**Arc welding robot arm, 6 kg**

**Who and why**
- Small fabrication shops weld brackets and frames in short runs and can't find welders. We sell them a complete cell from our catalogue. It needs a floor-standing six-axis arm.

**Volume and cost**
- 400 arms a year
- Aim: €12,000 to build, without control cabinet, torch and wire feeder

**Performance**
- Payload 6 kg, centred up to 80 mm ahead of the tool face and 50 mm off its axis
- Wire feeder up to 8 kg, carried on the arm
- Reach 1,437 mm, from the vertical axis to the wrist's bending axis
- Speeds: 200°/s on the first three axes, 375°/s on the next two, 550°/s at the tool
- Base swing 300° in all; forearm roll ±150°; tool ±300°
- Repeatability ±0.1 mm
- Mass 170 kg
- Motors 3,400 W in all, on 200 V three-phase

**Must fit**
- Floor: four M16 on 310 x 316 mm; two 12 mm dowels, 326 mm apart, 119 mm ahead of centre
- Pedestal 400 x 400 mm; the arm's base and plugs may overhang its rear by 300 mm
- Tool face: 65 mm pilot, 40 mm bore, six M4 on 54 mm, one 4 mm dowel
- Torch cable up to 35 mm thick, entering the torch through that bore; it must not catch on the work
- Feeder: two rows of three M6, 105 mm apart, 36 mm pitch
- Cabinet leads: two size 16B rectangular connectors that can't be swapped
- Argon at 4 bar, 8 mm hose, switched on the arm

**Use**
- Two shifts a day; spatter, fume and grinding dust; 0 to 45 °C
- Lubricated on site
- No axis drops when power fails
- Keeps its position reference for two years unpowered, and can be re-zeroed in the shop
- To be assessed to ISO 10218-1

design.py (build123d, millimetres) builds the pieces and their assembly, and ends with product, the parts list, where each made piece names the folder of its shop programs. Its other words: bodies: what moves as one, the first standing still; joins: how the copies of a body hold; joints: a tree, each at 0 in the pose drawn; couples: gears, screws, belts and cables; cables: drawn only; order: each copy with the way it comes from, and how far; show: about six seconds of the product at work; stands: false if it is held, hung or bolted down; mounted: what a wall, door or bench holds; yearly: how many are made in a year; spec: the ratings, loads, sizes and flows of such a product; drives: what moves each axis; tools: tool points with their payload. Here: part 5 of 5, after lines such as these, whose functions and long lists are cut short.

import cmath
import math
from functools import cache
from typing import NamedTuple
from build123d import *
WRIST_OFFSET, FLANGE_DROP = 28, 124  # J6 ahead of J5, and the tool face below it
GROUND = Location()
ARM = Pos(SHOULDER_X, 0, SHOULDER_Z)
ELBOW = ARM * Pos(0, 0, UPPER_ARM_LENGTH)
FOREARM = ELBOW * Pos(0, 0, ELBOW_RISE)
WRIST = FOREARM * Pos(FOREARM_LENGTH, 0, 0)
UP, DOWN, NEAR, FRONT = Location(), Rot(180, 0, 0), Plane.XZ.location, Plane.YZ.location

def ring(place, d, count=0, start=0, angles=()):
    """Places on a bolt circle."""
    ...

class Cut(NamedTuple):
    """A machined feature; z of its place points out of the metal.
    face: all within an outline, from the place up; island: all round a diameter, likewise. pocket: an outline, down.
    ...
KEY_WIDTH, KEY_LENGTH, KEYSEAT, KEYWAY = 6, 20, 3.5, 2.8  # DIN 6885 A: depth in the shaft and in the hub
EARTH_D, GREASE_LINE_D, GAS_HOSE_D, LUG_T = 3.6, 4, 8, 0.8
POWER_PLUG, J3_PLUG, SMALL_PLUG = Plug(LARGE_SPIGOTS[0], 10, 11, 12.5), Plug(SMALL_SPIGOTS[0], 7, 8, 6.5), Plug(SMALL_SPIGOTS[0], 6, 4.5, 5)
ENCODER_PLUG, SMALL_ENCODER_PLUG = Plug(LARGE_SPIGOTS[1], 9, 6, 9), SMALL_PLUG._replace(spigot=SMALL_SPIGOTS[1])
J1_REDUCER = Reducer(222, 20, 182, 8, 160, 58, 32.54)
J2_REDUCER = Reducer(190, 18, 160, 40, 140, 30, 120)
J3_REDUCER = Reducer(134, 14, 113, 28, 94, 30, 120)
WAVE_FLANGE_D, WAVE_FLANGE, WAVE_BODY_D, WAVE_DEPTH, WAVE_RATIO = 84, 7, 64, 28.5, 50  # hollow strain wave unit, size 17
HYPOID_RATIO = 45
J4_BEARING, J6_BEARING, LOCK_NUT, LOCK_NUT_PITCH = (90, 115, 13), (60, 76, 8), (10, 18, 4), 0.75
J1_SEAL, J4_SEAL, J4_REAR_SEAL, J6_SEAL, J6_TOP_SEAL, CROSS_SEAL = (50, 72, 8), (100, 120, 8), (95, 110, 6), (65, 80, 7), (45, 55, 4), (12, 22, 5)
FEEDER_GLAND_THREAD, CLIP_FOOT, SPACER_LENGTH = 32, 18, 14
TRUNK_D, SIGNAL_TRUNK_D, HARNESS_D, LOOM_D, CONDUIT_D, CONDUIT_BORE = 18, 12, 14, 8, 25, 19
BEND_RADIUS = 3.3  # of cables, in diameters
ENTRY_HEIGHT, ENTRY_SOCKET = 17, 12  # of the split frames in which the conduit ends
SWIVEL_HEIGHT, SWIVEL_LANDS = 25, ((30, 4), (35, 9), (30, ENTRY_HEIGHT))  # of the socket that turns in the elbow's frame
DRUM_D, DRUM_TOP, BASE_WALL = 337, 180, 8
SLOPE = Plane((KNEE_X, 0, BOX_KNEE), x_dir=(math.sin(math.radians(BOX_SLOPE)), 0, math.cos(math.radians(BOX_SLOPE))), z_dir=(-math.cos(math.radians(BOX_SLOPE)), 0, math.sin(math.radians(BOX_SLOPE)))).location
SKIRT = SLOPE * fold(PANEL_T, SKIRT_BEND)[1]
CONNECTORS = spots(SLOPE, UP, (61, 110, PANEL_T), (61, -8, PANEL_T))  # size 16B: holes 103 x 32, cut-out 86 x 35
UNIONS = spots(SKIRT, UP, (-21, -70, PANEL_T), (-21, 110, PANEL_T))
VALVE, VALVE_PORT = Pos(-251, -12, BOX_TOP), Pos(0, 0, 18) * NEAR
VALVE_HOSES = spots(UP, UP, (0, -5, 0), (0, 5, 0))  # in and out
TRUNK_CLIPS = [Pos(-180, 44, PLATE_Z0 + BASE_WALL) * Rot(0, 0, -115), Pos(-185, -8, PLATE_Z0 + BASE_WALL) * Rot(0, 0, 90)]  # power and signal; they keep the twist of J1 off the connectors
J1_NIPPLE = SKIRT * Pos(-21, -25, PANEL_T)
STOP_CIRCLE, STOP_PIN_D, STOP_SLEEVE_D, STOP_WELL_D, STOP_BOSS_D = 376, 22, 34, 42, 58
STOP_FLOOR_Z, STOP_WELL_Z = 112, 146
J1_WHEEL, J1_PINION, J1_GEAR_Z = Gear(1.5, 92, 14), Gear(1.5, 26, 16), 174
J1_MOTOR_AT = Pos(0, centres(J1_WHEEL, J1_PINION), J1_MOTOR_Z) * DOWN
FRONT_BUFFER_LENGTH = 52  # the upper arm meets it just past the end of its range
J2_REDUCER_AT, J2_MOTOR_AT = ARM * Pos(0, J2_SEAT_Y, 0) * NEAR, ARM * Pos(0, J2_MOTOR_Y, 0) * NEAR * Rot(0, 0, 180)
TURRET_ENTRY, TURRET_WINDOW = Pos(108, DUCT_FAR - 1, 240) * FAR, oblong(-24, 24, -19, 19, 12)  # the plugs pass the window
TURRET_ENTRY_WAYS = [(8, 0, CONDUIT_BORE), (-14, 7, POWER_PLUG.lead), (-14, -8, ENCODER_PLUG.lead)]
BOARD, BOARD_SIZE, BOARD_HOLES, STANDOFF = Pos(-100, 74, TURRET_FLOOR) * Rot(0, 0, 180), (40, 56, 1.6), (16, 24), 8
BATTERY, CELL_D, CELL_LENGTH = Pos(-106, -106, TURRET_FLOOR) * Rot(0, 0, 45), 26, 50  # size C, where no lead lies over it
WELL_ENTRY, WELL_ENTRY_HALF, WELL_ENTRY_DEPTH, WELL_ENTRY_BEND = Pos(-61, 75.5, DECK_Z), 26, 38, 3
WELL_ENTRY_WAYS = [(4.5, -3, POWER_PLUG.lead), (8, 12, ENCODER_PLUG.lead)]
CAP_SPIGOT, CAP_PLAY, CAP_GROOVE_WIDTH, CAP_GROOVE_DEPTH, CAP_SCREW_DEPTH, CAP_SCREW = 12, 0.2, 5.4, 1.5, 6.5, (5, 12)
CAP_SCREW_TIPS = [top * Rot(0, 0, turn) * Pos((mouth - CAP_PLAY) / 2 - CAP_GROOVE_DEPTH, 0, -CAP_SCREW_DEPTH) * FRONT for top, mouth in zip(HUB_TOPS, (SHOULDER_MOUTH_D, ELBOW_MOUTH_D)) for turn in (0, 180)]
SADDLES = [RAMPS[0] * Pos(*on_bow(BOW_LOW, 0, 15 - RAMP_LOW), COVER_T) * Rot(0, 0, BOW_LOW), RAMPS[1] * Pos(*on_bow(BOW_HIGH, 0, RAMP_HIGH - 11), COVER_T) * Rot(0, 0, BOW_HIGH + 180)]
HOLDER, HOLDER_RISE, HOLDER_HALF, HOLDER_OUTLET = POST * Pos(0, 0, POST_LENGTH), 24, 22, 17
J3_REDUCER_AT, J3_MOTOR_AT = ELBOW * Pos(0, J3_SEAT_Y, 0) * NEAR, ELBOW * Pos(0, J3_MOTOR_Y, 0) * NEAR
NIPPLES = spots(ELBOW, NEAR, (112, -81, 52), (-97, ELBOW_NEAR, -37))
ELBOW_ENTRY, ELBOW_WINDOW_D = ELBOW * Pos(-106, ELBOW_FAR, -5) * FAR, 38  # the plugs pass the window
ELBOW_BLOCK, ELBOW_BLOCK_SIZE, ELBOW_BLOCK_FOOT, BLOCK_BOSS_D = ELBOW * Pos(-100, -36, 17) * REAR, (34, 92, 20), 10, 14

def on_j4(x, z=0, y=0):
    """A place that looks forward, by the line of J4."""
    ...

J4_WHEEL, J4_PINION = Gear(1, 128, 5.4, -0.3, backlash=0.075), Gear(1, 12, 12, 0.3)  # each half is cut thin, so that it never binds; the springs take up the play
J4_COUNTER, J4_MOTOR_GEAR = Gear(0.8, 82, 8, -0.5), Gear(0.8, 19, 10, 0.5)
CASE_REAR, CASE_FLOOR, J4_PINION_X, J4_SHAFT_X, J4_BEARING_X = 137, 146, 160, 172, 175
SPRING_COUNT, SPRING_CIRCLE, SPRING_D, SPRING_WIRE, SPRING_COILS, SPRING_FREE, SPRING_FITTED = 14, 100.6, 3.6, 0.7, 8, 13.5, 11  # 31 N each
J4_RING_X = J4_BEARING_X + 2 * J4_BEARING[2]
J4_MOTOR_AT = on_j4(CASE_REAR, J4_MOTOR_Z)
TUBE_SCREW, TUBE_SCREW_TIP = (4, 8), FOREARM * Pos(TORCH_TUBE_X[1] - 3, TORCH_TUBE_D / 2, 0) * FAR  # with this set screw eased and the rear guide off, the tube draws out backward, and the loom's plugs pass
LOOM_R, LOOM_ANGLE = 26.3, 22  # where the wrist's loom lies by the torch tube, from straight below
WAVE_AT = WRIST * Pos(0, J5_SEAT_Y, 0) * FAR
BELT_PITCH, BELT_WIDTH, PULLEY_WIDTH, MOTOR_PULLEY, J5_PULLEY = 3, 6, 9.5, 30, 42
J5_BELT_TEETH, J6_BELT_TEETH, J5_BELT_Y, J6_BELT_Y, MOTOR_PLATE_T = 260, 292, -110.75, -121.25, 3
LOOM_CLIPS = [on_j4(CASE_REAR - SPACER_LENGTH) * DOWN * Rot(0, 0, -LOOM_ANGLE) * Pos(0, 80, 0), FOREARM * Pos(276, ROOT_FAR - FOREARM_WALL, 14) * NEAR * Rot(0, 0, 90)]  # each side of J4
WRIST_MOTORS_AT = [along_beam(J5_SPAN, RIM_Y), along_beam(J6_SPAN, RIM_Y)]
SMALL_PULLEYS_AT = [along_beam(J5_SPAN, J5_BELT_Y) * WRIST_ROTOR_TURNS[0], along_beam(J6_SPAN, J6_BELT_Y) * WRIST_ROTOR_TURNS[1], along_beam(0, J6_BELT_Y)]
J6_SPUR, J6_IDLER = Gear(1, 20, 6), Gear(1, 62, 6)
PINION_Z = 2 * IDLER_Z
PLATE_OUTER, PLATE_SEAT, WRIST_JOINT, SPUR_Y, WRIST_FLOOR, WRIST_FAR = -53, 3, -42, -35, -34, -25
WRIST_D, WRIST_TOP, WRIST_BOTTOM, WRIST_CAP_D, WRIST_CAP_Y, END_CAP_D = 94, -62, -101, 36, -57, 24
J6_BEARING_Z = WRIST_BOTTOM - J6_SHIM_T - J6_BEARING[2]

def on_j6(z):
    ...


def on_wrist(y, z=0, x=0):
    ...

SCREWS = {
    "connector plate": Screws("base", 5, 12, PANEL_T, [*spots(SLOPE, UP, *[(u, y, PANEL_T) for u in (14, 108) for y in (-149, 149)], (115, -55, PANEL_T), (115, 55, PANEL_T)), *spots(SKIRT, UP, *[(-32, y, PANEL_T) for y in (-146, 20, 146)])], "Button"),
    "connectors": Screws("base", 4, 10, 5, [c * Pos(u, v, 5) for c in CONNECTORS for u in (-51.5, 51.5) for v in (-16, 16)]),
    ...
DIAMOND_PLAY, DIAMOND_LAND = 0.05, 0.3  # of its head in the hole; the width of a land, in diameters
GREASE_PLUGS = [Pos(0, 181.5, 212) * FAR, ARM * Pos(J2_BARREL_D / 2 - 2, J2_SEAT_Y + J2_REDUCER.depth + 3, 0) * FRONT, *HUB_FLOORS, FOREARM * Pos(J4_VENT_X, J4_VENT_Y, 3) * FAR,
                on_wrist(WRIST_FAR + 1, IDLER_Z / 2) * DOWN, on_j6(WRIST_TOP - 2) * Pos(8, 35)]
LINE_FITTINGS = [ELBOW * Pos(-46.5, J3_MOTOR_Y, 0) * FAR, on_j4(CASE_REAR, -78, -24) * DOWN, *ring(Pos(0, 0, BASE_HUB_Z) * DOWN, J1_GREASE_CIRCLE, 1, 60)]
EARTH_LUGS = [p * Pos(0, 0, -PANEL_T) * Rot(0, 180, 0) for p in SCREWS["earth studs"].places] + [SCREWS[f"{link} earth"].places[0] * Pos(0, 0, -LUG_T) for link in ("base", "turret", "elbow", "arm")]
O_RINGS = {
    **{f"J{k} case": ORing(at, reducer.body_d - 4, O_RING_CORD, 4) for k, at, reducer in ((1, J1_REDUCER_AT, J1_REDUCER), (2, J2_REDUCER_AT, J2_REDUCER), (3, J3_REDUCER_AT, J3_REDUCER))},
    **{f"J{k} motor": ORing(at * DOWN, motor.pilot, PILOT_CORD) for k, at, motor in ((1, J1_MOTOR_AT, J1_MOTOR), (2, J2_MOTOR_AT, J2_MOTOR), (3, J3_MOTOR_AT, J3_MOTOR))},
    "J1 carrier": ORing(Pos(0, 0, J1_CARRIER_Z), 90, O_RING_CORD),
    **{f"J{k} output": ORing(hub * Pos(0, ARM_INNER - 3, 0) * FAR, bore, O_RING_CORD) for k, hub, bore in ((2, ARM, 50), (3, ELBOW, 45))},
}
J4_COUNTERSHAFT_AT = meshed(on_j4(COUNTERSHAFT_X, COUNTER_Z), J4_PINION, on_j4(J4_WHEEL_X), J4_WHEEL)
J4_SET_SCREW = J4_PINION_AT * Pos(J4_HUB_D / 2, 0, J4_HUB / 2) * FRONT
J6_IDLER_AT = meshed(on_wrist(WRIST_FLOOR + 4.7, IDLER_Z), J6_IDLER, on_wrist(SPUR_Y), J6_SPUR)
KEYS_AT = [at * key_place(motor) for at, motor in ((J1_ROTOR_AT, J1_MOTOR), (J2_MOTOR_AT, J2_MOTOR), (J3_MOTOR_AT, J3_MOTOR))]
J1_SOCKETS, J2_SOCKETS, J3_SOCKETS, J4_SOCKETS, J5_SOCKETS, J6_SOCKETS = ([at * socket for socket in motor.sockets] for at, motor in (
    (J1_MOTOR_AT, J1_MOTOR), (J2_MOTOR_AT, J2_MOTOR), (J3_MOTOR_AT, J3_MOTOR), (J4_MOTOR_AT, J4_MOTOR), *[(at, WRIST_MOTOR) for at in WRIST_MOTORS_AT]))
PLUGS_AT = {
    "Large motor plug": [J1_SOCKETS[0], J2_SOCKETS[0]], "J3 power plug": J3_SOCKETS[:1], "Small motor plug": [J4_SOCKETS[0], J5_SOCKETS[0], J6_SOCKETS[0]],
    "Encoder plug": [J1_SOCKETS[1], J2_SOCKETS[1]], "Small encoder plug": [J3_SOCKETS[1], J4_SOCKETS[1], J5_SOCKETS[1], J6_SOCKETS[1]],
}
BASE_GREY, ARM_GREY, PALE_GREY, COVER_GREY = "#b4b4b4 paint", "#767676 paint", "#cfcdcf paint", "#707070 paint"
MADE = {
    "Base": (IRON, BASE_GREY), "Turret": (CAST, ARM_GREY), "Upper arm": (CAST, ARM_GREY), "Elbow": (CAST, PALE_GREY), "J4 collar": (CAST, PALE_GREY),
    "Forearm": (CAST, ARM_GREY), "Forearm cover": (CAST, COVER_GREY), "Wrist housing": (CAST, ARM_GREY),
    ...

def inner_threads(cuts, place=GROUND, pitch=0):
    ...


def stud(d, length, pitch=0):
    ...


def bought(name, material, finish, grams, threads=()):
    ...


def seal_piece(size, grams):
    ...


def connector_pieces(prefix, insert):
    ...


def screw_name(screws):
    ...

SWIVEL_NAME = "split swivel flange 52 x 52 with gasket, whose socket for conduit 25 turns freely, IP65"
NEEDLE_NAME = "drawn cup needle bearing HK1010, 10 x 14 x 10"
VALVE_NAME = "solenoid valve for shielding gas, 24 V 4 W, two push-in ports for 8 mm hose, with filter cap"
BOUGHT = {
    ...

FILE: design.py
    "Needle bearing cup": bought(NEEDLE_NAME, "bearing steel", "steel", 2.25), "Needle bearing needles": bought(NEEDLE_NAME, "bearing steel", "steel", 1.84),
    "Pinion nut": bought("slotted bearing lock nut KM0, M10 x 0.75", "steel", "blackened steel", 4, inner_threads([Cut("tap", Pos(0, 0, LOCK_NUT[2]), LOCK_NUT[0], LOCK_NUT[2])], pitch=LOCK_NUT_PITCH)),
    "Tab washer": bought("bearing lock tab washer MB0, 10 x 21 x 1", "steel", "steel", 1.3),
    "J1 seal": seal_piece(J1_SEAL, 28), "J4 seal": seal_piece(J4_SEAL, 45), "J4 rear seal": seal_piece(J4_REAR_SEAL, 22), "J6 seal": seal_piece(J6_SEAL, 18), "J6 top seal": seal_piece(J6_TOP_SEAL, 5),
    "Cross shaft seal": seal_piece(CROSS_SEAL, 3),
    **{f"{name} O-ring": {"bought": f"ORING {seal.bore}x{seal.cord}"} for name, seal in O_RINGS.items()},
    "Small pulley": bought(f"timing pulley HTD 3M, {MOTOR_PULLEY} teeth, 6 mm belt, bore 8", "aluminium 6061", "aluminium", 14, inner_threads([Cut("tap", FRONT * Pos(0, 0, 12.6), 3, 8.6)])),
    "J5 pulley": bought(f"timing pulley HTD 3M, {J5_PULLEY} teeth, 6 mm belt, bored and drilled to order", "aluminium 6061", "aluminium", 22),
    **{f"J{k} belt": bought(f"timing belt round-tooth 3 mm, {BELT_WIDTH} wide, endless, {teeth * BELT_PITCH} long, {teeth} teeth", "rubber CR", "black rubber", 12) for k, teeth in ((5, J5_BELT_TEETH), (6, J6_BELT_TEETH))},
    "Key": bought(f"round-ended motor shaft key {KEY_WIDTH} x {KEY_WIDTH} x {KEY_LENGTH}", "steel C45", "steel", 5), "End washer": bought("shaft end washer 25 x 3 for M6", "steel", "blackened steel", 11),
    "Large motor plug": bought("keyed angle plug for servo motors, 400 V 25 A, cable 11 mm", "PA6", "#3c3c3c plastic", 24), "Encoder plug": bought("keyed angle plug for encoders, 30 V 1 A, cable 6 mm", "PA6", "#3c3c3c plastic", 16),
    "J3 power plug": bought("keyed angle plug for servo motors, 250 V 15 A, cable 8 mm", "PA6", "black plastic", 6), "Small motor plug": bought("keyed angle plug for servo motors, 250 V 5 A, cable 4.5 mm", "PA6", "black plastic", 4),
    "Small encoder plug": bought("keyed angle plug for encoders, 30 V 1 A, cable 4.5 mm", "PA6", "black plastic", 4),
    **connector_pieces("", "6 poles of 40 A and 36 of 10 A, coding pins at one end"), **connector_pieces("signal ", "72 poles of 10 A, coding pins along one side"),
    "Welding terminal": bought("insulated double socket that joins two welding cables, 350 A", "PA6-GF30", "#b0b0b0 plastic", 160),
    "Bulkhead union": bought("push-in bulkhead union M16 x 1.5 for 8 mm hose", "brass", "nickel-plated", 55, stud(16, 14)),
    "Gas valve": bought(VALVE_NAME, "aluminium", "#505050 paint", 220), "Valve cap": bought(VALVE_NAME, "brass", "#c8c078 brass", 60),
    "Rear buffer": bought("conical rubber buffer 42 x 31, stud M8", "rubber NR", "#3c3c3c rubber", 65, stud(8, 10)), "Elbow buffer": bought("flat rubber buffer 28 x 2, stud M6", "rubber NR", "#3c3c3c rubber", 5, stud(6, 7)),
    "Front buffer": bought(f"rubber buffer {FRONT_BUFFER_LENGTH} x 34 x 64 on a steel plate, two holes for M6", "rubber NR", "#3c3c3c rubber", 190),
    "Eye bolt": bought("lifting eye with M12 shank, 340 kg", "forged steel C15E", "zinc steel", 163, stud(12, 20.5)),
    "Turret entry frame": bought("split cable entry frame 64 x 52 with gasket and strain relief, inserts for conduit 25 and cables of 11 and 6 mm, IP65", "PA6-GF30", "black plastic", 52),
    "Elbow entry frame": bought(SWIVEL_NAME, "PA6-GF30", "black plastic", 42), "Conduit swivel": bought(SWIVEL_NAME, "acetal (POM)", "black plastic", 13),
    "Well entry block": bought("split right-angle cable entry 52 x 38 x 26 with gasket and strain relief, for cables of 11 and 6 mm, IP65", "PA6-GF30", "black plastic", 48),
    "Conduit holder": bought("split holder for conduit 25, with an outlet for one wire and a hole for M6", "PA6-GF30", "black plastic", 40),
    "Stop sleeve": bought(f"polyurethane buffer tube {STOP_PIN_D} x {STOP_SLEEVE_D}, {DRUM_TOP - STOP_WELL_Z} long, 90 Shore A", "TPU", "#d8d8d0 plastic", 22),
    "Earth lug": bought("short earth lug M4 for 2.5 mm2", "copper", "tin", 1), "Earth nut": {"bought": "ISO4032 M4"},
    "Line fitting": bought("push-in fitting M6 for 4 mm grease line, 80 bar", "brass", "nickel-plated", 8, stud(6, 5)),
    "Feeder gland": bought("cable gland M32 x 1.5, cable 14 to 21 mm, IP68, shut by a sealing plug", "PA6", "#a0a0a0 plastic", 30, stud(FEEDER_GLAND_THREAD, 8)),
    "Gland nut": bought("locknut M32 x 1.5", "PA6", "#a0a0a0 plastic", 4, inner_threads([Cut("tap", Pos(0, 0, 4), FEEDER_GLAND_THREAD, 4)])),
    "Grease plug": bought("collared screw plug M8, steel, hexagon socket 4", "steel", "zinc steel", 5, stud(8, 8)),
    "Grease nipple": bought("cone-head lubricating nipple M6 with a tail for 4 mm line", "steel", "zinc steel", 4, stud(6, 5.5)), "Yellow plug": bought("polyurethane buffer cap 26 x 11 for a socket head M10, 90 Shore A", "TPU", "#b8b400 plastic", 5),
    "End cap": bought(f"end cap seal {END_CAP_D} x 3", "rubber NBR", "#444444 rubber", 3), "Hose saddle": bought("tie saddle for a 20 mm hose, two holes for M5", "aluminium", COVER_GREY, 24),
    **{f"{name} clip": bought(f"lined harness clamp for {d} mm, one hole for M{screw}", "steel", "zinc steel", 9) for name, d, screw in (("Harness", SIGNAL_TRUNK_D, 5), ("Trunk", TRUNK_D, 5), ("Loom", LOOM_D, 4))},
    "Turret plug block": bought("connector block with three keyed plugs and their cable clamps, 400 V 25 A", "PA6", "black plastic", 140),
    "Elbow plug block": bought("connector block with three keyed plugs and their cable clamps, 250 V 15 A", "PA6", "black plastic", 55),
    "Battery": bought("primary lithium cell ER26500, size C, 3.6 V 9 Ah", "stainless steel", "#3a3a70 plastic", 53), "Battery holder": bought("clip holder for one C cell, with two leads and a keyed plug", "PP", "black plastic", 9),
    "Standoff": bought(f"board pillar M3, {STANDOFF} high, with stud", "brass", "brass", 2, stud(3, 6) + inner_threads([Cut("tap", Pos(0, 0, STANDOFF), 3, 6)])),
    "Spacer": bought("round spacer M4 x 14, bore 4.3, outside 8, aluminium", "aluminium", "aluminium", 1.4),
    "Dowel": {"bought": "ISO2338 4x12"}, "Small dowel": {"bought": "ISO2338 3x12"},
    **{f"{name} dowel": bought(f"diamond locating pin, hardened, shank {d} m6 x {length // 2}, head {d - DIAMOND_PLAY:g} x {length // 2}", "steel", "steel", grams) for name, d, length, grams in (("Output", 6, 16, 3), ("Diamond", 4, 12, 1), ("Small diamond", 3, 12, 0.6))},
    "Pinion set screw": {"bought": "ISO4026 M3x3"}, "Pulley set screw": {"bought": "ISO4026 M3x6"},
    **{f"{name} set screw": {"bought": "ISO4026 M{}x{}".format(*size)} for name, size in (("Cap", CAP_SCREW), ("Tube", TUBE_SCREW))},
    **{screw_name(s): {"bought": f"{'ISO4762' if s.head == 'Socket' else 'ISO7380'} M{s.size}x{s.length}", "finish": "blackened steel" if s.head == "Socket" else "zinc steel"} for s in SCREWS.values()},
}


def copies(*names):
    """ "Key" is Key-1, and ("Key", 2, 3) is Key-2 and Key-3."""
    return [f"{name}-1" if isinstance(name, str) else f"{name[0]}-{k}" for name in names for k in ([1] if isinstance(name, str) else name[1:])]


def screw_copies(title):
    earlier = list(SCREWS.values())[:list(SCREWS).index(title)]
    first = sum(len(s.places) for s in earlier if screw_name(s) == screw_name(SCREWS[title]))
    return [f"{screw_name(SCREWS[title])}-{first + k + 1}" for k in range(len(SCREWS[title].places))]


def casing(title, k=1):
    return [(f"{title} {part}", k) for part in ("stator", "brake", "encoder")]


def servo(title, k=1):
    return [*casing(title, k), (f"{title} rotor", k)]


def rings(title, k=1):
    return [(f"{title} outer ring", k), (f"{title} inner ring", k)]


WHEEL_SPRINGS = ("Wheel spring", *range(1, SPRING_COUNT + 1))
BODIES = {
    "base": ["Base"],
    "turret": ["Turret", "J1 reducer case", "J1 case O-ring", "J1 motor O-ring", "J1 seal", *casing("J1 motor"), *casing("J2 motor"), ("Large motor plug", 1, 2), ("Encoder plug", 1, 2), "Top cover", "Side cover", ("Eye bolt", 1, 2),
               "Rear buffer", "Front buffer", "Turret plug block", "Battery", "Battery holder", "Battery board", ("Standoff", 1, 2, 3, 4), "Turret entry frame", "Well entry block", ("Grease plug", 1, 2), ("Earth lug", 4),
               "J2 reducer case", "J2 case O-ring", "J2 motor O-ring"],
    "upper arm": ["Upper arm", "J2 reducer output", "J3 reducer output", "Shoulder cap", "Elbow cap", "Arm panel", ("Hose saddle", 1, 2), "Stop block", "Conduit post", "Conduit holder", ("Earth lug", 6),
                  ("Grease plug", 3, 4), ("Output dowel", 2, 3), "J2 clamp ring", "J3 clamp ring", "J2 output O-ring", "J3 output O-ring", ("Cap set screw", 1, 2, 3, 4)],

    "elbow": ["Elbow", "J3 reducer case", "J3 case O-ring", "J3 motor O-ring", *casing("J3 motor"), *casing("J4 motor"), "J3 power plug", "Small motor plug", ("Small encoder plug", 1, 2), "J3 motor cover", "Square cover", "Rear cover", "Elbow entry frame", "Conduit swivel", "Feeder gland", "Gland nut",
              "Elbow plug block", "Elbow buffer", ("Yellow plug", 1, 2), ("Grease nipple", 1, 2), ("Grease plug", 5), ("Line fitting", 1, 2), ("Earth lug", 5), "J4 collar", ("J4 bearing outer ring", 1, 2), "J4 ring", "J4 seal", "Countershaft bearing outer ring",
              "Needle bearing cup", "Needle bearing needles", "J4 outer shim", "J4 rear plate", "Gear case", ("Dowel", 1, 2), ("Diamond dowel", 1, 2), "Terminal block", ("Spacer", 1, 2, 3), "Loom clip", "Front bracket", "Zero tab", "Rear guide", "Loom liner"],
    "forearm": ["Forearm", "J4 shaft", "J4 wheel", "J4 setting wheel", WHEEL_SPRINGS, "J4 rear seal", "J4 inner shim", ("J4 bearing inner ring", 1, 2), ("Diamond dowel", 4), "Torch tube", "Forearm cover", "Cable guide", ("Motor plate", 1, 2), *casing("Wrist motor"), *casing("Wrist motor", 2),
                ("Small motor plug", 2, 3), ("Small encoder plug", 3, 4), "Far cover", "Tube set screw", ("Loom clip", 2), "J5 belt", "J6 belt", "J5 reducer housing"],
    "wrist": ["Wrist housing", "Wrist plate", "J5 reducer output", "End cap", "Cross shaft seal", ("Grease plug", 6, 7), ("Small bearing outer ring", 1, 2, 3, 5), ("Dowel", 3), ("Diamond dowel", 3), "J6 bearing outer ring", "J6 shim", "J6 ring",
              "Small dowel", ("Small diamond dowel", 1, 2), "J6 seal", "J6 top seal", ("Pinion bearing outer ring", 1, 2), "Pinion shim", "Pinion cap"],
    "flange": ["Tool flange", "Hypoid ring gear", "J6 bearing inner ring"],
    "J1 centre gear": ["Centre gear", "J1 reducer input"],
    "J1 rotor": ["J1 motor rotor", "J1 pinion", "Key", "End washer"],
    "J2 rotor": ["J2 motor rotor", "J2 reducer input", ("Key", 2)],
    "J3 rotor": ["J3 motor rotor", "J3 reducer input", ("Key", 3)],
    "J4 counter": ["Countershaft", "Counter gear", "Countershaft bearing inner ring"],
    "J4 rotor": ["J4 motor rotor", "J4 pinion", "Pinion set screw"],
    "J5 input": ["J5 reducer input", "J5 pulley", ("Small bearing outer ring", 4)],
    "J5 rotor": ["Wrist motor rotor", "Small pulley", "Pulley set screw"],
    "J6 pinion": ["Hypoid pinion", "J6 spur", ("Small bearing inner ring", 3), ("Pinion bearing inner ring", 1, 2), "Tab washer", "Pinion nut"],
    "J6 idler": ["Idler", ("Small bearing inner ring", 1, 2)],
    "J6 cross shaft": ["Cross shaft", ("Small bearing inner ring", 4, 5), ("Small pulley", 3), ("Pulley set screw", 3)],
    "J6 rotor": [("Wrist motor rotor", 2), ("Small pulley", 2), ("Pulley set screw", 2)],
}
# Seals, dowels and the bearings' other seats are drawn at their nominal sizes, and grip by their fit; the motor plugs are latched, not pressed
PRESSED = [
    ("Cable tube", "Base"), ("J1 seal", "Turret"), ("J4 seal", "J4 ring"), ("J4 rear seal", "J4 wheel"), ("J6 seal", "J6 ring"), ("J6 top seal", "Wrist housing"), ("End cap", "Wrist plate"),
    ("Counter gear", "Countershaft"), ("J6 spur", "Hypoid pinion"), ("Stop sleeve", "Stop pin"), ("Needle bearing cup", "J4 collar"),
    *[(("J4 bearing outer ring", k), "J4 collar") for k in (1, 2)], *[(("J4 bearing inner ring", k), "J4 shaft") for k in (1, 2)],
    ("Countershaft bearing outer ring", "Gear case"), ("Countershaft bearing inner ring", "Countershaft"), ("Cross shaft seal", "Wrist plate"),
    (("Small bearing outer ring", 4), "J5 pulley"),
    *[(("Small bearing inner ring", k), shaft) for k, shaft in ((1, "Idler"), (2, "Idler"), (3, "Hypoid pinion"), (5, "Cross shaft"))], *[(("Pinion bearing inner ring", k), "Hypoid pinion") for k in (1, 2)],
    *[(("Dowel", k), home) for k, home in enumerate(("J4 collar", "J4 collar", "Wrist plate"), 1)], ("Small dowel", "J6 ring"),
    *[(("Yellow plug", k), (screw_name(SCREWS["J3 stops"]), k)) for k in (1, 2)],
    *[((plug, k), f"J{k} motor {part}") for plug, part in (("Large motor plug", "stator"), ("Encoder plug", "encoder")) for k in (1, 2)], ("J3 power plug", "J3 motor stator"),
    *[((plug, k), socket) for plug, first_sockets in (("Small motor plug", []), ("Small encoder plug", ["J3 motor stator"]))
      for k, socket in enumerate([*first_sockets, "J4 motor stator", "Wrist motor encoder", ("Wrist motor encoder", 2)], 1)],
]
# With retaining compound. The wrist's small bearings are pressed onto their shafts on the bench and slide into their blind seats, and the one pressed into the J5 pulley slides onto the cross shaft, so no pressing force passes their balls.
GLUED = [
    ("J4 pinion", "J4 motor rotor"), ("J4 rear plate", "J4 collar"), ("Stop pin", "Base"), (("Small bearing inner ring", 4), "Cross shaft"),
    *[(("Small bearing outer ring", k), home) for k, home in ((1, "Wrist housing"), (2, "Wrist plate"), (3, "Wrist plate"), (5, "Wrist housing"))],
    # A diamond pin must not turn in its hole, and m6 in H7 does not always grip.
    *[((pin, k), home) for pin, homes in (("Output dowel", ("Base", "Upper arm", "Upper arm")), ("Diamond dowel", ("J4 collar", "J4 collar", "Wrist plate", "J4 shaft")), ("Small diamond dowel", ("J6 ring", "Wrist plate")))
      for k, home in enumerate(homes, 1)],
]
X, Y, Z = Vector(1, 0, 0), Vector(0, 1, 0), Vector(0, 0, 1)


def hinge(name, on, at, axis, moves=None, **more):
    return {"name": name, "type": "hinge", "on": on, "moves": moves or name, "at": [*at.position], "axis": [*axis], **more}


def couple(follows, drive, follower, driver, **more):
    return {"follows": follows, "drive": drive, "between": copies(follower, driver), **more}


def drive(joint, title, rated, peak, speed, k=1, **more):
    return {"joint": joint, "by": copies((f"{title} stator", k), (f"{title} rotor", k)), "rated": rated, "peak": peak, "speed": speed, "brake": True, **more}


def out_of(place):
    return place.z_axis.direction


def put(way, travel, *names):
    return {"put": [name for name in names if isinstance(name, str) and name[0] == "@"] or copies(*names), "from": [*way], "travel": travel}


def first(*names):
    return {"put": copies(*names)}


def laid(how, name):
    return {"put": copies(name), "in_place": how}


def screwed(title, only=slice(None), past=1):
    """The steps that drive a set of screws, one for each way that they point."""
    ways = {}
    for name, place in list(zip(screw_copies(title), SCREWS[title].places))[only]:
        ways.setdefault(tuple(round(v, 6) for v in out_of(place)), []).append(name)
    return [{"put": names, "from": [*way], "travel": SCREWS[title].length + past} for way, names in ways.items()]


def unit(name, way, travel, *steps):
    """What is built on the bench, and then fitted as one."""
    return [{"group": name, "steps": list(steps)}, put(way, travel, f"@{name}")]


def plugs(name, *numbers):
    return [put(out_of(PLUGS_AT[name][k - 1]), 5, (name, k)) for k in numbers]


def keyed_motor(k, way, travel, *steps):
    return unit(f"J{k} motor", way, travel, first(*servo(f"J{k} motor")), laid("opened", f"J{k} motor O-ring"), put(out_of(KEYS_AT[k - 1]), 8, ("Key", k)), *steps)


def hub_steps(k, cap):
    return [put(-Y, 30, f"J{k} clamp ring"), *screwed(f"J{k} output"), put(-Y, 15, cap), *[put(out_of(CAP_SCREW_TIPS[n - 1]), 18, ("Cap set screw", n)) for n in (2 * k - 3, 2 * k - 2)]]


def earthed(link, k):
    return [put(out_of(EARTH_LUGS[k - 1]), 8, ("Earth lug", k)), *screwed(f"{link} earth")]


def wrist_motor(k):
    return [*unit(f"wrist motor {k}", -Y, 125, first(*servo("Wrist motor", k)), put(-Y, 30, ("Motor plate", k)), *screwed("wrist motors", slice(4 * k - 4, 4 * k)),
                  *pulley_steps(k)), *screwed("motor plates", slice(2 * k - 2, 2 * k))]


def pulley_steps(k):
    return [put(-Y, 22, ("Small pulley", k)), put(SMALL_PULLEYS_AT[k - 1].x_axis.direction, 12, ("Pulley set screw", k))]


BASE_STEPS = [
    first("Base"), put(-Z, 145, "Cable tube"), put(Z, 125, "J1 carrier O-ring"), put(Z, 100, "Output dowel"), *earthed("base", 3), put(-Z, 8, ("Line fitting", 3)),
    *[{"put": names, "path": [[0, 0, 64], [-220, 0, 0]]} for names in (copies("Trunk clip", "Harness clip"), screw_copies("trunk clips"))],  # through the opening for the connector plate
    put(Z, 70, "Stop pin"), put(Z, 36, "Stop sleeve"), put(Z, 10, "Gas valve", "Valve cap"), *screwed("valve"), put(Z, 25, "Service box"), *screwed("service box"),
    *unit("connector plate", -X, 14, first("Connector plate"), *screwed("earth studs"), put(-out_of(SLOPE), 8, ("Earth lug", 1, 2)), put(-out_of(SLOPE), 8, ("Earth nut", 1, 2))),
    *screwed("connector plate"), put(out_of(SKIRT), 16, ("Bulkhead union", 1, 2), ("Grease nipple", 3)), put(out_of(SLOPE), 10, "Welding terminal"), *screwed("terminal"),
    put(out_of(SLOPE), 12, "Connector housing", "Signal connector housing"), *screwed("connectors"),
    put(out_of(SLOPE), 30, "Connector hood", "Hood gland", ("Hood lever", 1, 2), ("Lever roller", 1, 2)),
    put(out_of(SLOPE), 30, "Signal connector hood", "Signal hood gland", ("Signal hood lever", 1, 2), ("Signal lever roller", 1, 2)),
]
TURRET_STEPS = [
    *unit("turret", Z, 130, first("Turret"), put(-Z, 60, "J1 seal"),
          *unit("J1 reducer", -Z, 50, first("J1 reducer case", "J1 reducer carrier", "J1 reducer input"), laid("opened", "J1 case O-ring"), put(Z, 10, "Centre gear"), *screwed("J1 centre gear")),
          *screwed("J1 case"), *screwed("J1 stop")),
    *screwed("J1 carrier"), put(-Z, 10, "Bottom cover"), *screwed("bottom cover"),
    *keyed_motor(1, Z, 190, put(-Z, 26, "J1 pinion"), put(-Z, 3, "End washer"), *screwed("J1 shaft")), *screwed("J1 motor"), put(Z, 42, "Well entry block"), *screwed("well entry", past=18),
    *unit("J2 reducer", -Y, 75, first("J2 reducer case", "J2 reducer output", "J2 reducer input"), laid("opened", "J2 case O-ring")), *screwed("J2 case"),
    *keyed_motor(2, Y, 60), *screwed("J2 motor"), *screwed("J2 shaft"), *plugs("Large motor plug", 1, 2), *plugs("Encoder plug", 1, 2), put(Y, 10, "Turret entry frame"), *screwed("turret entry"),
    *[put(out_of(GREASE_PLUGS[k - 1]), 10, ("Grease plug", k)) for k in (1, 2)], *earthed("turret", 4),
    put(Z, 80, "Turret plug block"), *screwed("turret block"), put(Z, 8, ("Standoff", 1, 2, 3, 4)), put(Z, 70, "Battery board"), *screwed("board"), put(Z, 80, "Battery holder"), *screwed("battery"),
    put(Z, 80, "Battery"), put(Z, 10, "Top cover"), *screwed("top cover"), put(-Y, 10, "Side cover"), *screwed("side cover"),
    put(Z, 22, ("Eye bolt", 1, 2)), put(Z, 12, "Rear buffer"), put(X, 10, "Front buffer"), *screwed("front buffer"),
]
ARM_STEPS = [
    *unit("upper arm", -Y, 10, first("Upper arm"), put(Y, 8, "J2 output O-ring", "J3 output O-ring"), put(Y, 12, ("Output dowel", 2, 3)), put(-Y, 30, ("Grease plug", 3, 4)), put(Y, 10, "Stop block"), *screwed("stop block")),
    *hub_steps(2, "Shoulder cap"), *earthed("arm", 6), put(Y, 10, "Conduit post"), *screwed("post", past=50), put(Y, 10, "Conduit holder"), *screwed("holder", past=40),
    put(-Y, 10, "Arm panel"), *[put(out_of(place), 10, ("Hose saddle", k)) for k, place in enumerate(SADDLES, 1)], *screwed("saddles"),
]
# The springs are laid in free, with grease. With the pinion in the wheel's rear half, a blade through the vent's hole holds the setting wheel; the countershaft is turned on by one tooth, which winds them, and pushed home.
J4_STEPS = [
    first("J4 collar"), put(-X, 26, "Needle bearing cup", "Needle bearing needles"), put(-X, 8, ("Dowel", 1, 2), ("Diamond dowel", 1, 2)), put(X, 32, "J4 outer shim"),
    *unit("J4 shaft", X, 35, first("J4 shaft"), put(X, 8, ("Diamond dowel", 4)), put(-X, 32, *rings("J4 bearing", 2)), put(-X, 18, *rings("J4 bearing"))), put(-X, 20, "J4 inner shim"),
    *unit("J4 wheel", -X, 20, first("J4 wheel"), put(-X, 8, "J4 rear seal"), put(X, 8, WHEEL_SPRINGS), put(X, 10, "J4 setting wheel")), *screwed("J4 wheel"), put(-X, 10, "J4 rear plate"),
    *unit("J4 ring", X, 20, first("J4 ring"), put(X, 10, "J4 seal")), *screwed("J4 ring"),
    *unit("countershaft", -X, 26, first("Countershaft"), put(-X, 22, "Counter gear"), put(-X, 8, *rings("Countershaft bearing"))), put(-X, 22, "Gear case"), *screwed("gear case"), put(-X, 8, ("Line fitting", 2)), put(Y, 10, ("Grease plug", 5)),
    *unit("J4 motor", -X, 27, first(*servo("J4 motor")), put(X, 24, "J4 pinion"), put(out_of(J4_SET_SCREW), 5, "Pinion set screw")), *screwed("J4 motor", past=100), *plugs("Small motor plug", 1), *plugs("Small encoder plug", 2),
    put(-X, 5, ("Spacer", 3)), put(-X, 5, "Loom clip"), *screwed("gear case clip"),
]
ELBOW_STEPS = [
    *unit("elbow", Y, 10, first("Elbow"), *unit("J3 reducer", -Y, 55, first("J3 reducer case", "J3 reducer output", "J3 reducer input"), laid("opened", "J3 case O-ring")), *screwed("J3 case"),
          put(Y, 8, ("Line fitting", 1)), *earthed("elbow", 5), *keyed_motor(3, Y, 150, *plugs("J3 power plug", 1), *plugs("Small encoder plug", 1)), *screwed("J3 motor"), *screwed("J3 shaft"), put(Y, 42, "J3 motor cover"), *screwed("J3 cover"),
          *unit("J4 unit", X, 140, *J4_STEPS), *screwed("collar"), *screwed("chin"), put(X, 10, "Terminal block"), put(X, 10, ("Spacer", 1, 2)), put(X, 15, "Front bracket"), *screwed("bracket top"), *screwed("bracket foot"),
          put(-Y, 10, "Square cover"), *screwed("square cover"), *screwed("J3 stops"), put(-Y, 14, ("Yellow plug", 1, 2), ("Grease nipple", 1, 2), "Elbow buffer"), *screwed("feeder earth"), *screwed("elbow roof"), put(Y, 10, "Elbow entry frame", "Conduit swivel"), *screwed("elbow entry"),
          put(-X, 45, "Elbow plug block"), *screwed("elbow block", past=12), *unit("rear cover", -X, 25, first("Rear cover"), put(-X, 10, "Feeder gland"), put(X, 8, "Gland nut")), *screwed("rear cover"),
          put(-Y, 10, "Zero tab"), *screwed("zero tab")),
    *hub_steps(3, "Elbow cap"),
]
WRIST_STEPS = [
    first("Wrist housing"), put(-Z, 40, "J6 top seal"), put(Y, 10, ("Grease plug", 6)), put(Z, 10, ("Grease plug", 7)), put(Y, 20, "Pinion shim"),
    *unit("hypoid pinion", Y, 102, first("Hypoid pinion"), *[put(Y, 24, *rings("Pinion bearing", k)) for k in (1, 2)], put(Y, 8, "Tab washer"), put(Y, 8, "Pinion nut")), put(-Y, 13, "J6 spur"),
    put(-Y, 6, *rings("Small bearing", 3)), put(Y, 8, "Pinion cap"), *screwed("pinion cap"),
    *unit("flange", -Z, 45, first("J6 ring"), put(-Z, 8, "J6 seal"), put(Z, 9, *rings("J6 bearing")), put(Z, 8, "Small dowel", "Small diamond dowel"), put(Z, 8, "J6 shim"), put(-Z, 62, "Tool flange"), put(Z, 45, "Hypoid ring gear"), *screwed("ring gear")),
    *screwed("J6 ring"),
]
FOREARM_STEPS = [
    *unit("forearm", X, 10, first("Forearm"), put(Y, 55, "J5 reducer housing", "J5 reducer output", "J5 reducer input"), *screwed("J5 case"),
          *unit("wrist plate", Y, 10, first("Wrist plate"), put(Y, 6, "Cross shaft seal"), put(Y, 8, ("Dowel", 3), ("Diamond dowel", 3)), put(-Y, 10, "End cap", ("Small diamond dowel", 2))),
          *screwed("J5 output"), *unit("cross shaft", Y, 95, first("Cross shaft"), put(Y, 6, *rings("Small bearing", 5))),
          *unit("idler", Y, 15, first("Idler"), put(Y, 6, *rings("Small bearing", 1)), put(-Y, 6, *rings("Small bearing", 2))), *unit("wrist", Y, 15, *WRIST_STEPS), *screwed("wrist low"), *screwed("wrist high"),
          *unit("J5 pulley", -Y, 25, first("J5 pulley"), put(Y, 12, *rings("Small bearing", 4))), *screwed("J5 pulley"), *wrist_motor(1), laid("wound", "J5 belt"), *wrist_motor(2), *pulley_steps(3), laid("wound", "J6 belt"),
          put(Y, 10, "Cable guide"), *screwed("guide")),
    *screwed("forearm"), put(-X, 170, "Loom liner"), *screwed("liner", past=60), put(-Y, 155, ("Loom clip", 2)), *screwed("forearm clip", past=150),
    put(-X, 300, "Torch tube"), put(Y, 40, "Tube set screw"), put(-X, 10, "Rear guide"), *screwed("rear guide"),
    put(Y, 65, ("Small motor plug", 2, 3), ("Small encoder plug", 3, 4)), put(Y, 10, "Far cover"), *screwed("far cover"), put(-Y, 30, "Forearm cover"), *screwed("forearm cover"),
]


def route(d, start, *nodes, finish="black rubber"):
    """A cable along a line of points, bent at each corner; a name among the points is the body that holds those after it."""
    body, line = start, []
    for node in nodes:
        if isinstance(node, str):
            body = node
        else:
            line.append((body, Vector(node)))
    ways = [(b - a).normalized() for (_, a), (_, b) in zip(line, line[1:])]
    through = [(*line[0], ways[0])]
    for (body, corner), before, after in zip(line[1:], ways, ways[1:]):
        reach = max(BEND_RADIUS * d * math.tan(math.radians(before.get_angle(after)) / 2), d / 2)
        through += [(body, corner - before * reach, before), (body, corner + after * reach, after)]
    through.append((*line[-1], ways[-1]))
    return {"d": d, "finish": finish, "through": [[body, [round(v, 1) for v in point], [round(v, 3) for v in way]] for body, point, way in through]}


def span(d, *points):
    """A free length of conduit through points (body, place, heading)."""
    return {"d": d, "finish": "black plastic", "through": [[body, [round(v, 1) for v in point], [round(v, 3) for v in Vector(way).normalized()]] for body, point, way in points]}


def lead(socket, plug, out):
    """The two last points of a lead: out in front of its plug, and within it."""
    return along(socket, (1.5 * plug.half + out, 0, plug.rise), (plug.half, 0, plug.rise))


def along(place, *points):
    return [(place * Pos(*point)).position for point in points]


def through_entry(place, way, *heights):
    return along(place, *[(*way[:2], z) for z in heights])


def well_lead(k, plug, out, *start):
    """From the turret's plug block, through the block in the well's wall and up to a plug of the J1 motor."""
    way = WELL_ENTRY_WAYS[k]
    corner, above = through_entry(WELL_ENTRY, way, WELL_ENTRY_BEND - BEND_RADIUS * way[2], 24)
    return route(plug.lead, "turret", *[(x, y, corner.Z) for x, y in start], corner, *[above] * bool(out), *lead(J1_SOCKETS[k], plug, out)[not out:])


def from_block(x, z, y):
    """The two first points of a lead from the side of the elbow's plug block, in the elbow's coordinates."""
    return along(ELBOW, (x, BLOCK_OUTLET_Y, z), (x, y, z))


def earth_wire(body, k, out, *nodes):
    return route(EARTH_D, body, *along(EARTH_LUGS[k], (11, 0, 2.8), (17 + out, 0, 2.8)), *nodes, finish="#9ab020 rubber")


def by_torch_tube(x, r=LOOM_R):
    return ring(on_j4(x), 2 * r, 1, LOOM_ANGLE - 90)[0].position


def wrist_tail(socket, out, *bends):
    """From the end of the loom to a plug of a wrist motor; bends are in the forearm's coordinates."""
    return route(SMALL_PLUG.lead, "forearm", LOOM_END, *along(FOREARM, *bends), *lead(socket, SMALL_PLUG, out))


# The cabinet, which is left out, holds the fuses, the six servo drives, the brake outputs and the two-channel stop circuit that cuts the drives and drops the brakes.
# Motor rail: 200 V three-phase from each drive, through the far connector and the power trunk to the turret's plug block. Peak currents: J1 17 A, J2 24 A (2.5 mm2, on the 40 A poles),
# J3 12 A (1 mm2, each phase on two 10 A poles), J4 to J6 4 A (0.5 mm2), each with its earth. These cores are insulated with ETFE, and 2.5, 1.7 and 1.3 thick; brake cores are 1 thick.
# Brake rail: 24 V, 2.6 A in all, one output for each brake, in the same trunk and leads as its motor.
# Encoder rail: 5 V, 0.9 A, and a serial pair to each drive, through the near connector and the signal trunk. The gas valve takes 24 V, 0.2 A from that connector.
# Feeder rail: 24 V, 5 A from the welding source (two cores of 1 mm2, far connector) and four cores for the feeder's tachometer (near connector), through trunks and harness to the elbow's plug block.
# Backup rail: 3.6 V, 0.36 mA for 2.9 years with the power off, from the battery through the board's fuse and diode to the turret's plug block, and on to the six encoders.
# J1 and J2 have a power lead and an encoder lead from that block. The harness goes on to the elbow's plug block, which has two leads for each of J3 and J4
# Outside the castings the harness lies in a corrugated conduit of spatter-proof PA12. It is made up with its plugs, which pass the windows; the split frames then close round it.
# The conduit's free lengths are 610 over J2 and 730 over J3, where it ends in a swivel: it is bent to 77 at the least, and J3 doesn't twist it.
# The harness lies loose in it, gripped only in the turret's frame and at the elbow's plug block, and takes 225 degrees at most over those 1.5 m.
# The loom is clipped each side of J4, and drawn through its liner before the torch tube goes in. At 170 degrees it wraps the tube and needs 31 more; its loop in the forearm gives 60.
# Earth: from the far connector to a stud of the plate, from its other stud to the base, from the two plug blocks to the turret and the elbow, and from the harness, at its holder, to the upper arm.
# The earth cores of the wrist motors bond the forearm.
# Gas: in at the near union, through the valve and out at the far union. The hose from there, and the cable from the welding terminal, go up in the saddles; with the torch and the feeder they are left out.
# The gland on the elbow's rear cover stays shut until the feeder's lead is drawn in to the plug block.
# The trunks, the harness and the loom are cores in a sleeve, so that they twist and bend; each is drawn as one round cable
LOOM_END = (LOOM_CLIPS[1] * Pos(0, 7, LOOM_D / 2 + 2)).position
CONDUIT_ENDS = [through_entry(place, way, height - ENTRY_SOCKET)[0] for place, way, height in ((TURRET_ENTRY, TURRET_ENTRY_WAYS[0], ENTRY_HEIGHT), (ELBOW_ENTRY, (0, 0), SWIVEL_HEIGHT))]
BLOCK_OUTLET_Y = ELBOW_BLOCK.position.Y + ELBOW_BLOCK_SIZE[0] / 2 - 5
CABLES = [
    route(TRUNK_D, "base", *along(CONNECTORS[0], (0, 0, -8), (0, 0, -44)), *along(TRUNK_CLIPS[0], (0, -44, TRUNK_D / 2 + 2), (0, 70, TRUNK_D / 2 + 2)), (0, 9, 27), (0, 9, 100), "turret", (0, 9, 247), (-125, 10, 247)),
    route(SIGNAL_TRUNK_D, "base", *along(CONNECTORS[1], (0, 0, -8), (0, 0, -36)), *along(TRUNK_CLIPS[1], (0, 36, SIGNAL_TRUNK_D / 2 + 2)), (0, -8, 24), (0, -8, 90), "turret", (0, -8, 247), (-125, -7, 247)),
    route(HARNESS_D, "turret", (-125, -24, 243), (100, -30, 240), CONDUIT_ENDS[0]),
    span(CONDUIT_D, ("turret", CONDUIT_ENDS[0], Y), ("turret", CONDUIT_ENDS[0] + ENTRY_SOCKET * Y, Y), ("turret", (103, 279, 244), (0, 1, 0.3)), ("turret", (110, 366, 343), (0, 0.1, 1)), ("upper arm", (113, 312, 495), (0, -0.6, 0.8)),
         *[("upper arm", point, Z) for point in along(HOLDER, (0, -HOLDER_HALF, HOLDER_RISE), (0, HOLDER_HALF, HOLDER_RISE))],
         ("upper arm", (129, 344, 815), (0.1, 0.8, 0.55)), ("upper arm", (105, 442, 941), (-0.35, 0, 0.9)), ("elbow", (53, 339, 1040), (-0.15, -1, 0.1)),
         ("elbow", CONDUIT_ENDS[1] + ENTRY_SOCKET * Y, -Y), ("elbow", CONDUIT_ENDS[1], -Y)),
    route(HARNESS_D, "elbow", CONDUIT_ENDS[1], (CONDUIT_ENDS[1].X, BLOCK_OUTLET_Y, CONDUIT_ENDS[1].Z)),
    well_lead(0, POWER_PLUG, 0, (-130, 30), (-130, 72.5)), well_lead(1, ENCODER_PLUG, 20, (-146, 32), (-136, 87.5)),
    route(POWER_PLUG.lead, "turret", (-132, -32, 234), (-132, -74, 234), *through_entry(TURRET_ENTRY, TURRET_ENTRY_WAYS[1], -180, 58), *lead(J2_SOCKETS[0], POWER_PLUG, 50)),
    route(ENCODER_PLUG.lead, "turret", (-146, -32, 224), (-146, -70, 224), *through_entry(TURRET_ENTRY, TURRET_ENTRY_WAYS[2], -190, 88), *lead(J2_SOCKETS[1], ENCODER_PLUG, 27)),
    route(J3_PLUG.lead, "elbow", *from_block(-108, 12, 46), *lead(J3_SOCKETS[0], J3_PLUG, 55)),
    route(SMALL_PLUG.lead, "elbow", *from_block(-115, 21, 66), (85, 66, 1063), *lead(J3_SOCKETS[1], SMALL_PLUG, 33)),
    *[route(SMALL_PLUG.lead, "elbow", *from_block(-106, z, y), (110, y, 1089), (190, y, 1095), *lead(socket, SMALL_PLUG, out)) for y, z, socket, out in zip((2, -4), (24, 34), J4_SOCKETS, (24, 20))],
    route(LOOM_D, "elbow", *from_block(-113, 44, 35), (110, 35, 1086), (225, 40, 1096), *along(LOOM_CLIPS[0], (0, 34, LOOM_D / 2 + 2)), by_torch_tube(CASE_REAR - SPACER_LENGTH - LOOM_D / 2 - 2),
          "forearm", by_torch_tube(244), *along(FOREARM, (285, 20, -34), (339, 20, -34)), *along(LOOM_CLIPS[1], (0, -63, LOOM_D / 2 + 2)), LOOM_END),
    wrist_tail(J5_SOCKETS[0], 16, (246, 44, 12), (246, 10, 31)), wrist_tail(J5_SOCKETS[1], 21, (251, 44, 10), (251, 14, 25)),
    wrist_tail(J6_SOCKETS[0], 14, (248, 44, 18)), wrist_tail(J6_SOCKETS[1], 16, (242, 44, 16), (242, 18, 38)),
    *[route(1.6, "turret", *along(BATTERY, (7, 26.5, z), (34, 26.5, z)), *along(BOARD, (x, 74, z + 4), (x, 39, 20), (x, 21, 15)), finish=colour) for x, z, colour in ((1, 6, "#b02020 rubber"), (-1, 9, "black rubber"))],
    route(4, "turret", *along(BOARD, (-12, 0, 13), (-12, 0, 27), (38, 0, 27), (38, 41, 22))),
    route(4, "base", *along(CONNECTORS[1], (24, 0, -8), (24, 0, -30)), *along(VALVE, (-8, 0, -34), (-8, 0, 0))),
    *[route(GAS_HOSE_D, "base", *along(union, (0, 0, -4), (0, 0, -80)), *along(VALVE * port, (0, 0, -55), (0, 0, 8)), finish="#3050a0 plastic") for union, port in zip(UNIONS, VALVE_HOSES)],
    earth_wire("base", 0, 14, *along(SLOPE, (62, -85, -40)), *along(CONNECTORS[0], (20, 0, -46), (20, 0, -8))),
    earth_wire("base", 1, 14, (-240, -60, 60), (-150, -40, 56), *along(EARTH_LUGS[2], (45, 0, 2.8), (11, 0, 2.8))),
    earth_wire("turret", 3, 24, (-128, 12, 206)),
    earth_wire("elbow", 4, 50, *from_block(-104, 47, -11)[::-1]),
    earth_wire("upper arm", 5, 16.5, *along(HOLDER, (0, HOLDER_OUTLET, 10))),
    route(GREASE_LINE_D, "elbow", *along(NIPPLES[1], (0, 0, -7), (0, 0, -102)), *along(LINE_FITTINGS[0], (0, 0, 34), (0, 0, 4)), finish="#d8d0b0 plastic"),
    route(GREASE_LINE_D, "elbow", *along(NIPPLES[0], (0, 0, -7), (0, 0, -50)), *along(LINE_FITTINGS[1], (0, 0, 36), (0, 0, 4)), finish="#d8d0b0 plastic"),
    route(GREASE_LINE_D, "base", *along(J1_NIPPLE, (0, 0, -7), (0, 0, -50)), (-200, -55, 32), *along(LINE_FITTINGS[2], (0, 0, 40), (0, 0, 4)), finish="#d8d0b0 plastic"),
]

product = {
    "name": "Six-axis arc welding robot, 6 kg, 1437 mm",
    "yearly": 400,
    "pieces": {**{name: {"folder": name.lower().replace(" ", "_"), "material": material, "finish": finish} for name, (material, finish) in MADE.items()}, **BOUGHT},
    "bodies": {body: copies(*names) + [name for title, s in SCREWS.items() if s.body == body for name in screw_copies(title)] for body, names in BODIES.items()},
    # The covers, the connector plate, the gear case and its motor, the wrist plate, the pinion cap and the J6 ring are bedded on liquid gasket, which holds nothing and isn't listed
    "joins": [*[[*copies(*pair), "press"] for pair in PRESSED], *[[*copies(*pair), "glue"] for pair in GLUED], [*copies("Battery", "Battery holder"), "snap"]],
    # The ranges are the controller's, from the pose as drawn. Just beyond them J1 meets its stop pin (at 172), J2 the turret's two buffers (at -92 and 156) and J3 its stop block (at -183 and 90).
    # As on robots of this kind, J4 to J6 are limited by the controller alone.
    "joints": [
        hinge("J1", "base", GROUND, Z, "turret", range=[-170, 170]),
        hinge("J2", "turret", ARM, Y, "upper arm", range=[-90, 155]),
        hinge("J3", "upper arm", ELBOW, Y, "elbow", range=[-180, 88]),
        hinge("J4", "elbow", on_j4(J4_RING_X), X, "forearm", range=[-170, 170]),
        hinge("J5", "forearm", WRIST, Y, "wrist", range=[-225, 45]),
        hinge("J6", "wrist", on_j6(J6_BEARING_Z), -Z, "flange", range=[-360, 360]),
        hinge("J1 centre gear", "turret", Pos(0, 0, J1_GEAR_Z), Z), hinge("J1 rotor", "turret", J1_MOTOR_AT, Z),
        hinge("J2 rotor", "turret", J2_MOTOR_AT, Y), hinge("J3 rotor", "elbow", J3_MOTOR_AT, Y),
        hinge("J4 counter", "elbow", J4_COUNTERSHAFT_AT, X), hinge("J4 rotor", "elbow", J4_MOTOR_AT, X),
        hinge("J5 input", "forearm", WAVE_AT, Y), hinge("J5 rotor", "forearm", WRIST_MOTORS_AT[0], Y),
        hinge("J6 pinion", "wrist", on_wrist(SPUR_Y, PINION_Z), Y), hinge("J6 idler", "wrist", J6_IDLER_AT, Y), hinge("J6 cross shaft", "wrist", on_wrist(SPUR_Y), Y), hinge("J6 rotor", "forearm", WRIST_MOTORS_AT[1], Y),
    ],
    "couples": [
        couple("J1 centre gear", "J1", "J1 reducer input", "J1 reducer carrier", ratio=J1_REDUCER.ratio, unit=True),
        couple("J1 rotor", "J1 centre gear", "J1 pinion", "Centre gear", ratio=-J1_WHEEL.teeth / J1_PINION.teeth),
        couple("J2 rotor", "J2", "J2 reducer input", "J2 reducer output", ratio=J2_REDUCER.ratio, unit=True),
        couple("J3 rotor", "J3", "J3 reducer input", "J3 reducer output", ratio=-J3_REDUCER.ratio, unit=True),
        couple("J4 counter", "J4", "Countershaft", "J4 wheel", ratio=-J4_WHEEL.teeth / J4_PINION.teeth),
        couple("J4 rotor", "J4 counter", "J4 pinion", "Counter gear", ratio=-J4_COUNTER.teeth / J4_MOTOR_GEAR.teeth),
        couple("J5 input", "J5", "J5 reducer input", "J5 reducer output", ratio=-WAVE_RATIO, unit=True),
        couple("J5 rotor", "J5 input", "Small pulley", "J5 pulley", belt="J5 belt-1"),
        couple("J6 pinion", "J6", "Hypoid pinion", "Hypoid ring gear", ratio=HYPOID_RATIO, unit=True),
        couple("J6 idler", "J6 pinion", "Idler", "J6 spur", ratio=-J6_SPUR.teeth / J6_IDLER.teeth),
        couple("J6 cross shaft", "J6 idler", "Cross shaft", "Idler", ratio=-J6_IDLER.teeth / J6_SPUR.teeth),
        couple("J6 rotor", "J6 cross shaft", ("Small pulley", 2), ("Small pulley", 3), belt="J6 belt-1"),
    ],
    "drives": [
        drive("J1", "J1 motor", 420, 1200, 225), drive("J2", "J2 motor", 595, 1750, 225), drive("J3", "J3 motor", 229, 610, 225),
        drive("J4", "J4 motor", 20, 60, 425), drive("J5", "Wrist motor", 15.2, 34, 425), drive("J6", "Wrist motor", 9, 27, 629, 2, **{"with": "J5"}),
    ],
    "tools": [{"on": "Tool flange-1", "at": [*on_j6(-FLANGE_DROP).position], "payload_kg": 6}],
    "cables": CABLES,
    "order": [*BASE_STEPS, *TURRET_STEPS, *ARM_STEPS, *ELBOW_STEPS, *FOREARM_STEPS],
    "show": [
        {"move": {"J1": -60, "J2": 10, "J3": 10, "J4": -40, "J5": -35, "J6": -190}, "seconds": 1.2},
        {"move": {"J1": -35, "J2": 38, "J3": 8, "J4": -25, "J5": -60, "J6": -120}, "seconds": 1},
        {"move": {"J1": 35, "J2": 38, "J3": 8, "J4": 25, "J5": -60, "J6": 120}, "seconds": 2, "steady": True},
        {"move": {"J1": 60, "J2": 5, "J3": -25, "J4": 70, "J5": -100, "J6": 190}, "seconds": 1},
        {"move": {"J1": 0, "J2": 0, "J3": 0, "J4": 0, "J5": 0, "J6": 0}, "seconds": 1.2},
    ],
    "stands": False,
    "mounted": ["Base-1"],
    "spec": {"grams": 149000, "volts": 200, "watts": 3400, "flows": [{"of": "argon", "bar": 4, "in": [*UNIONS[0].position], "out": [*UNIONS[1].position], "bore": 4}]},
}
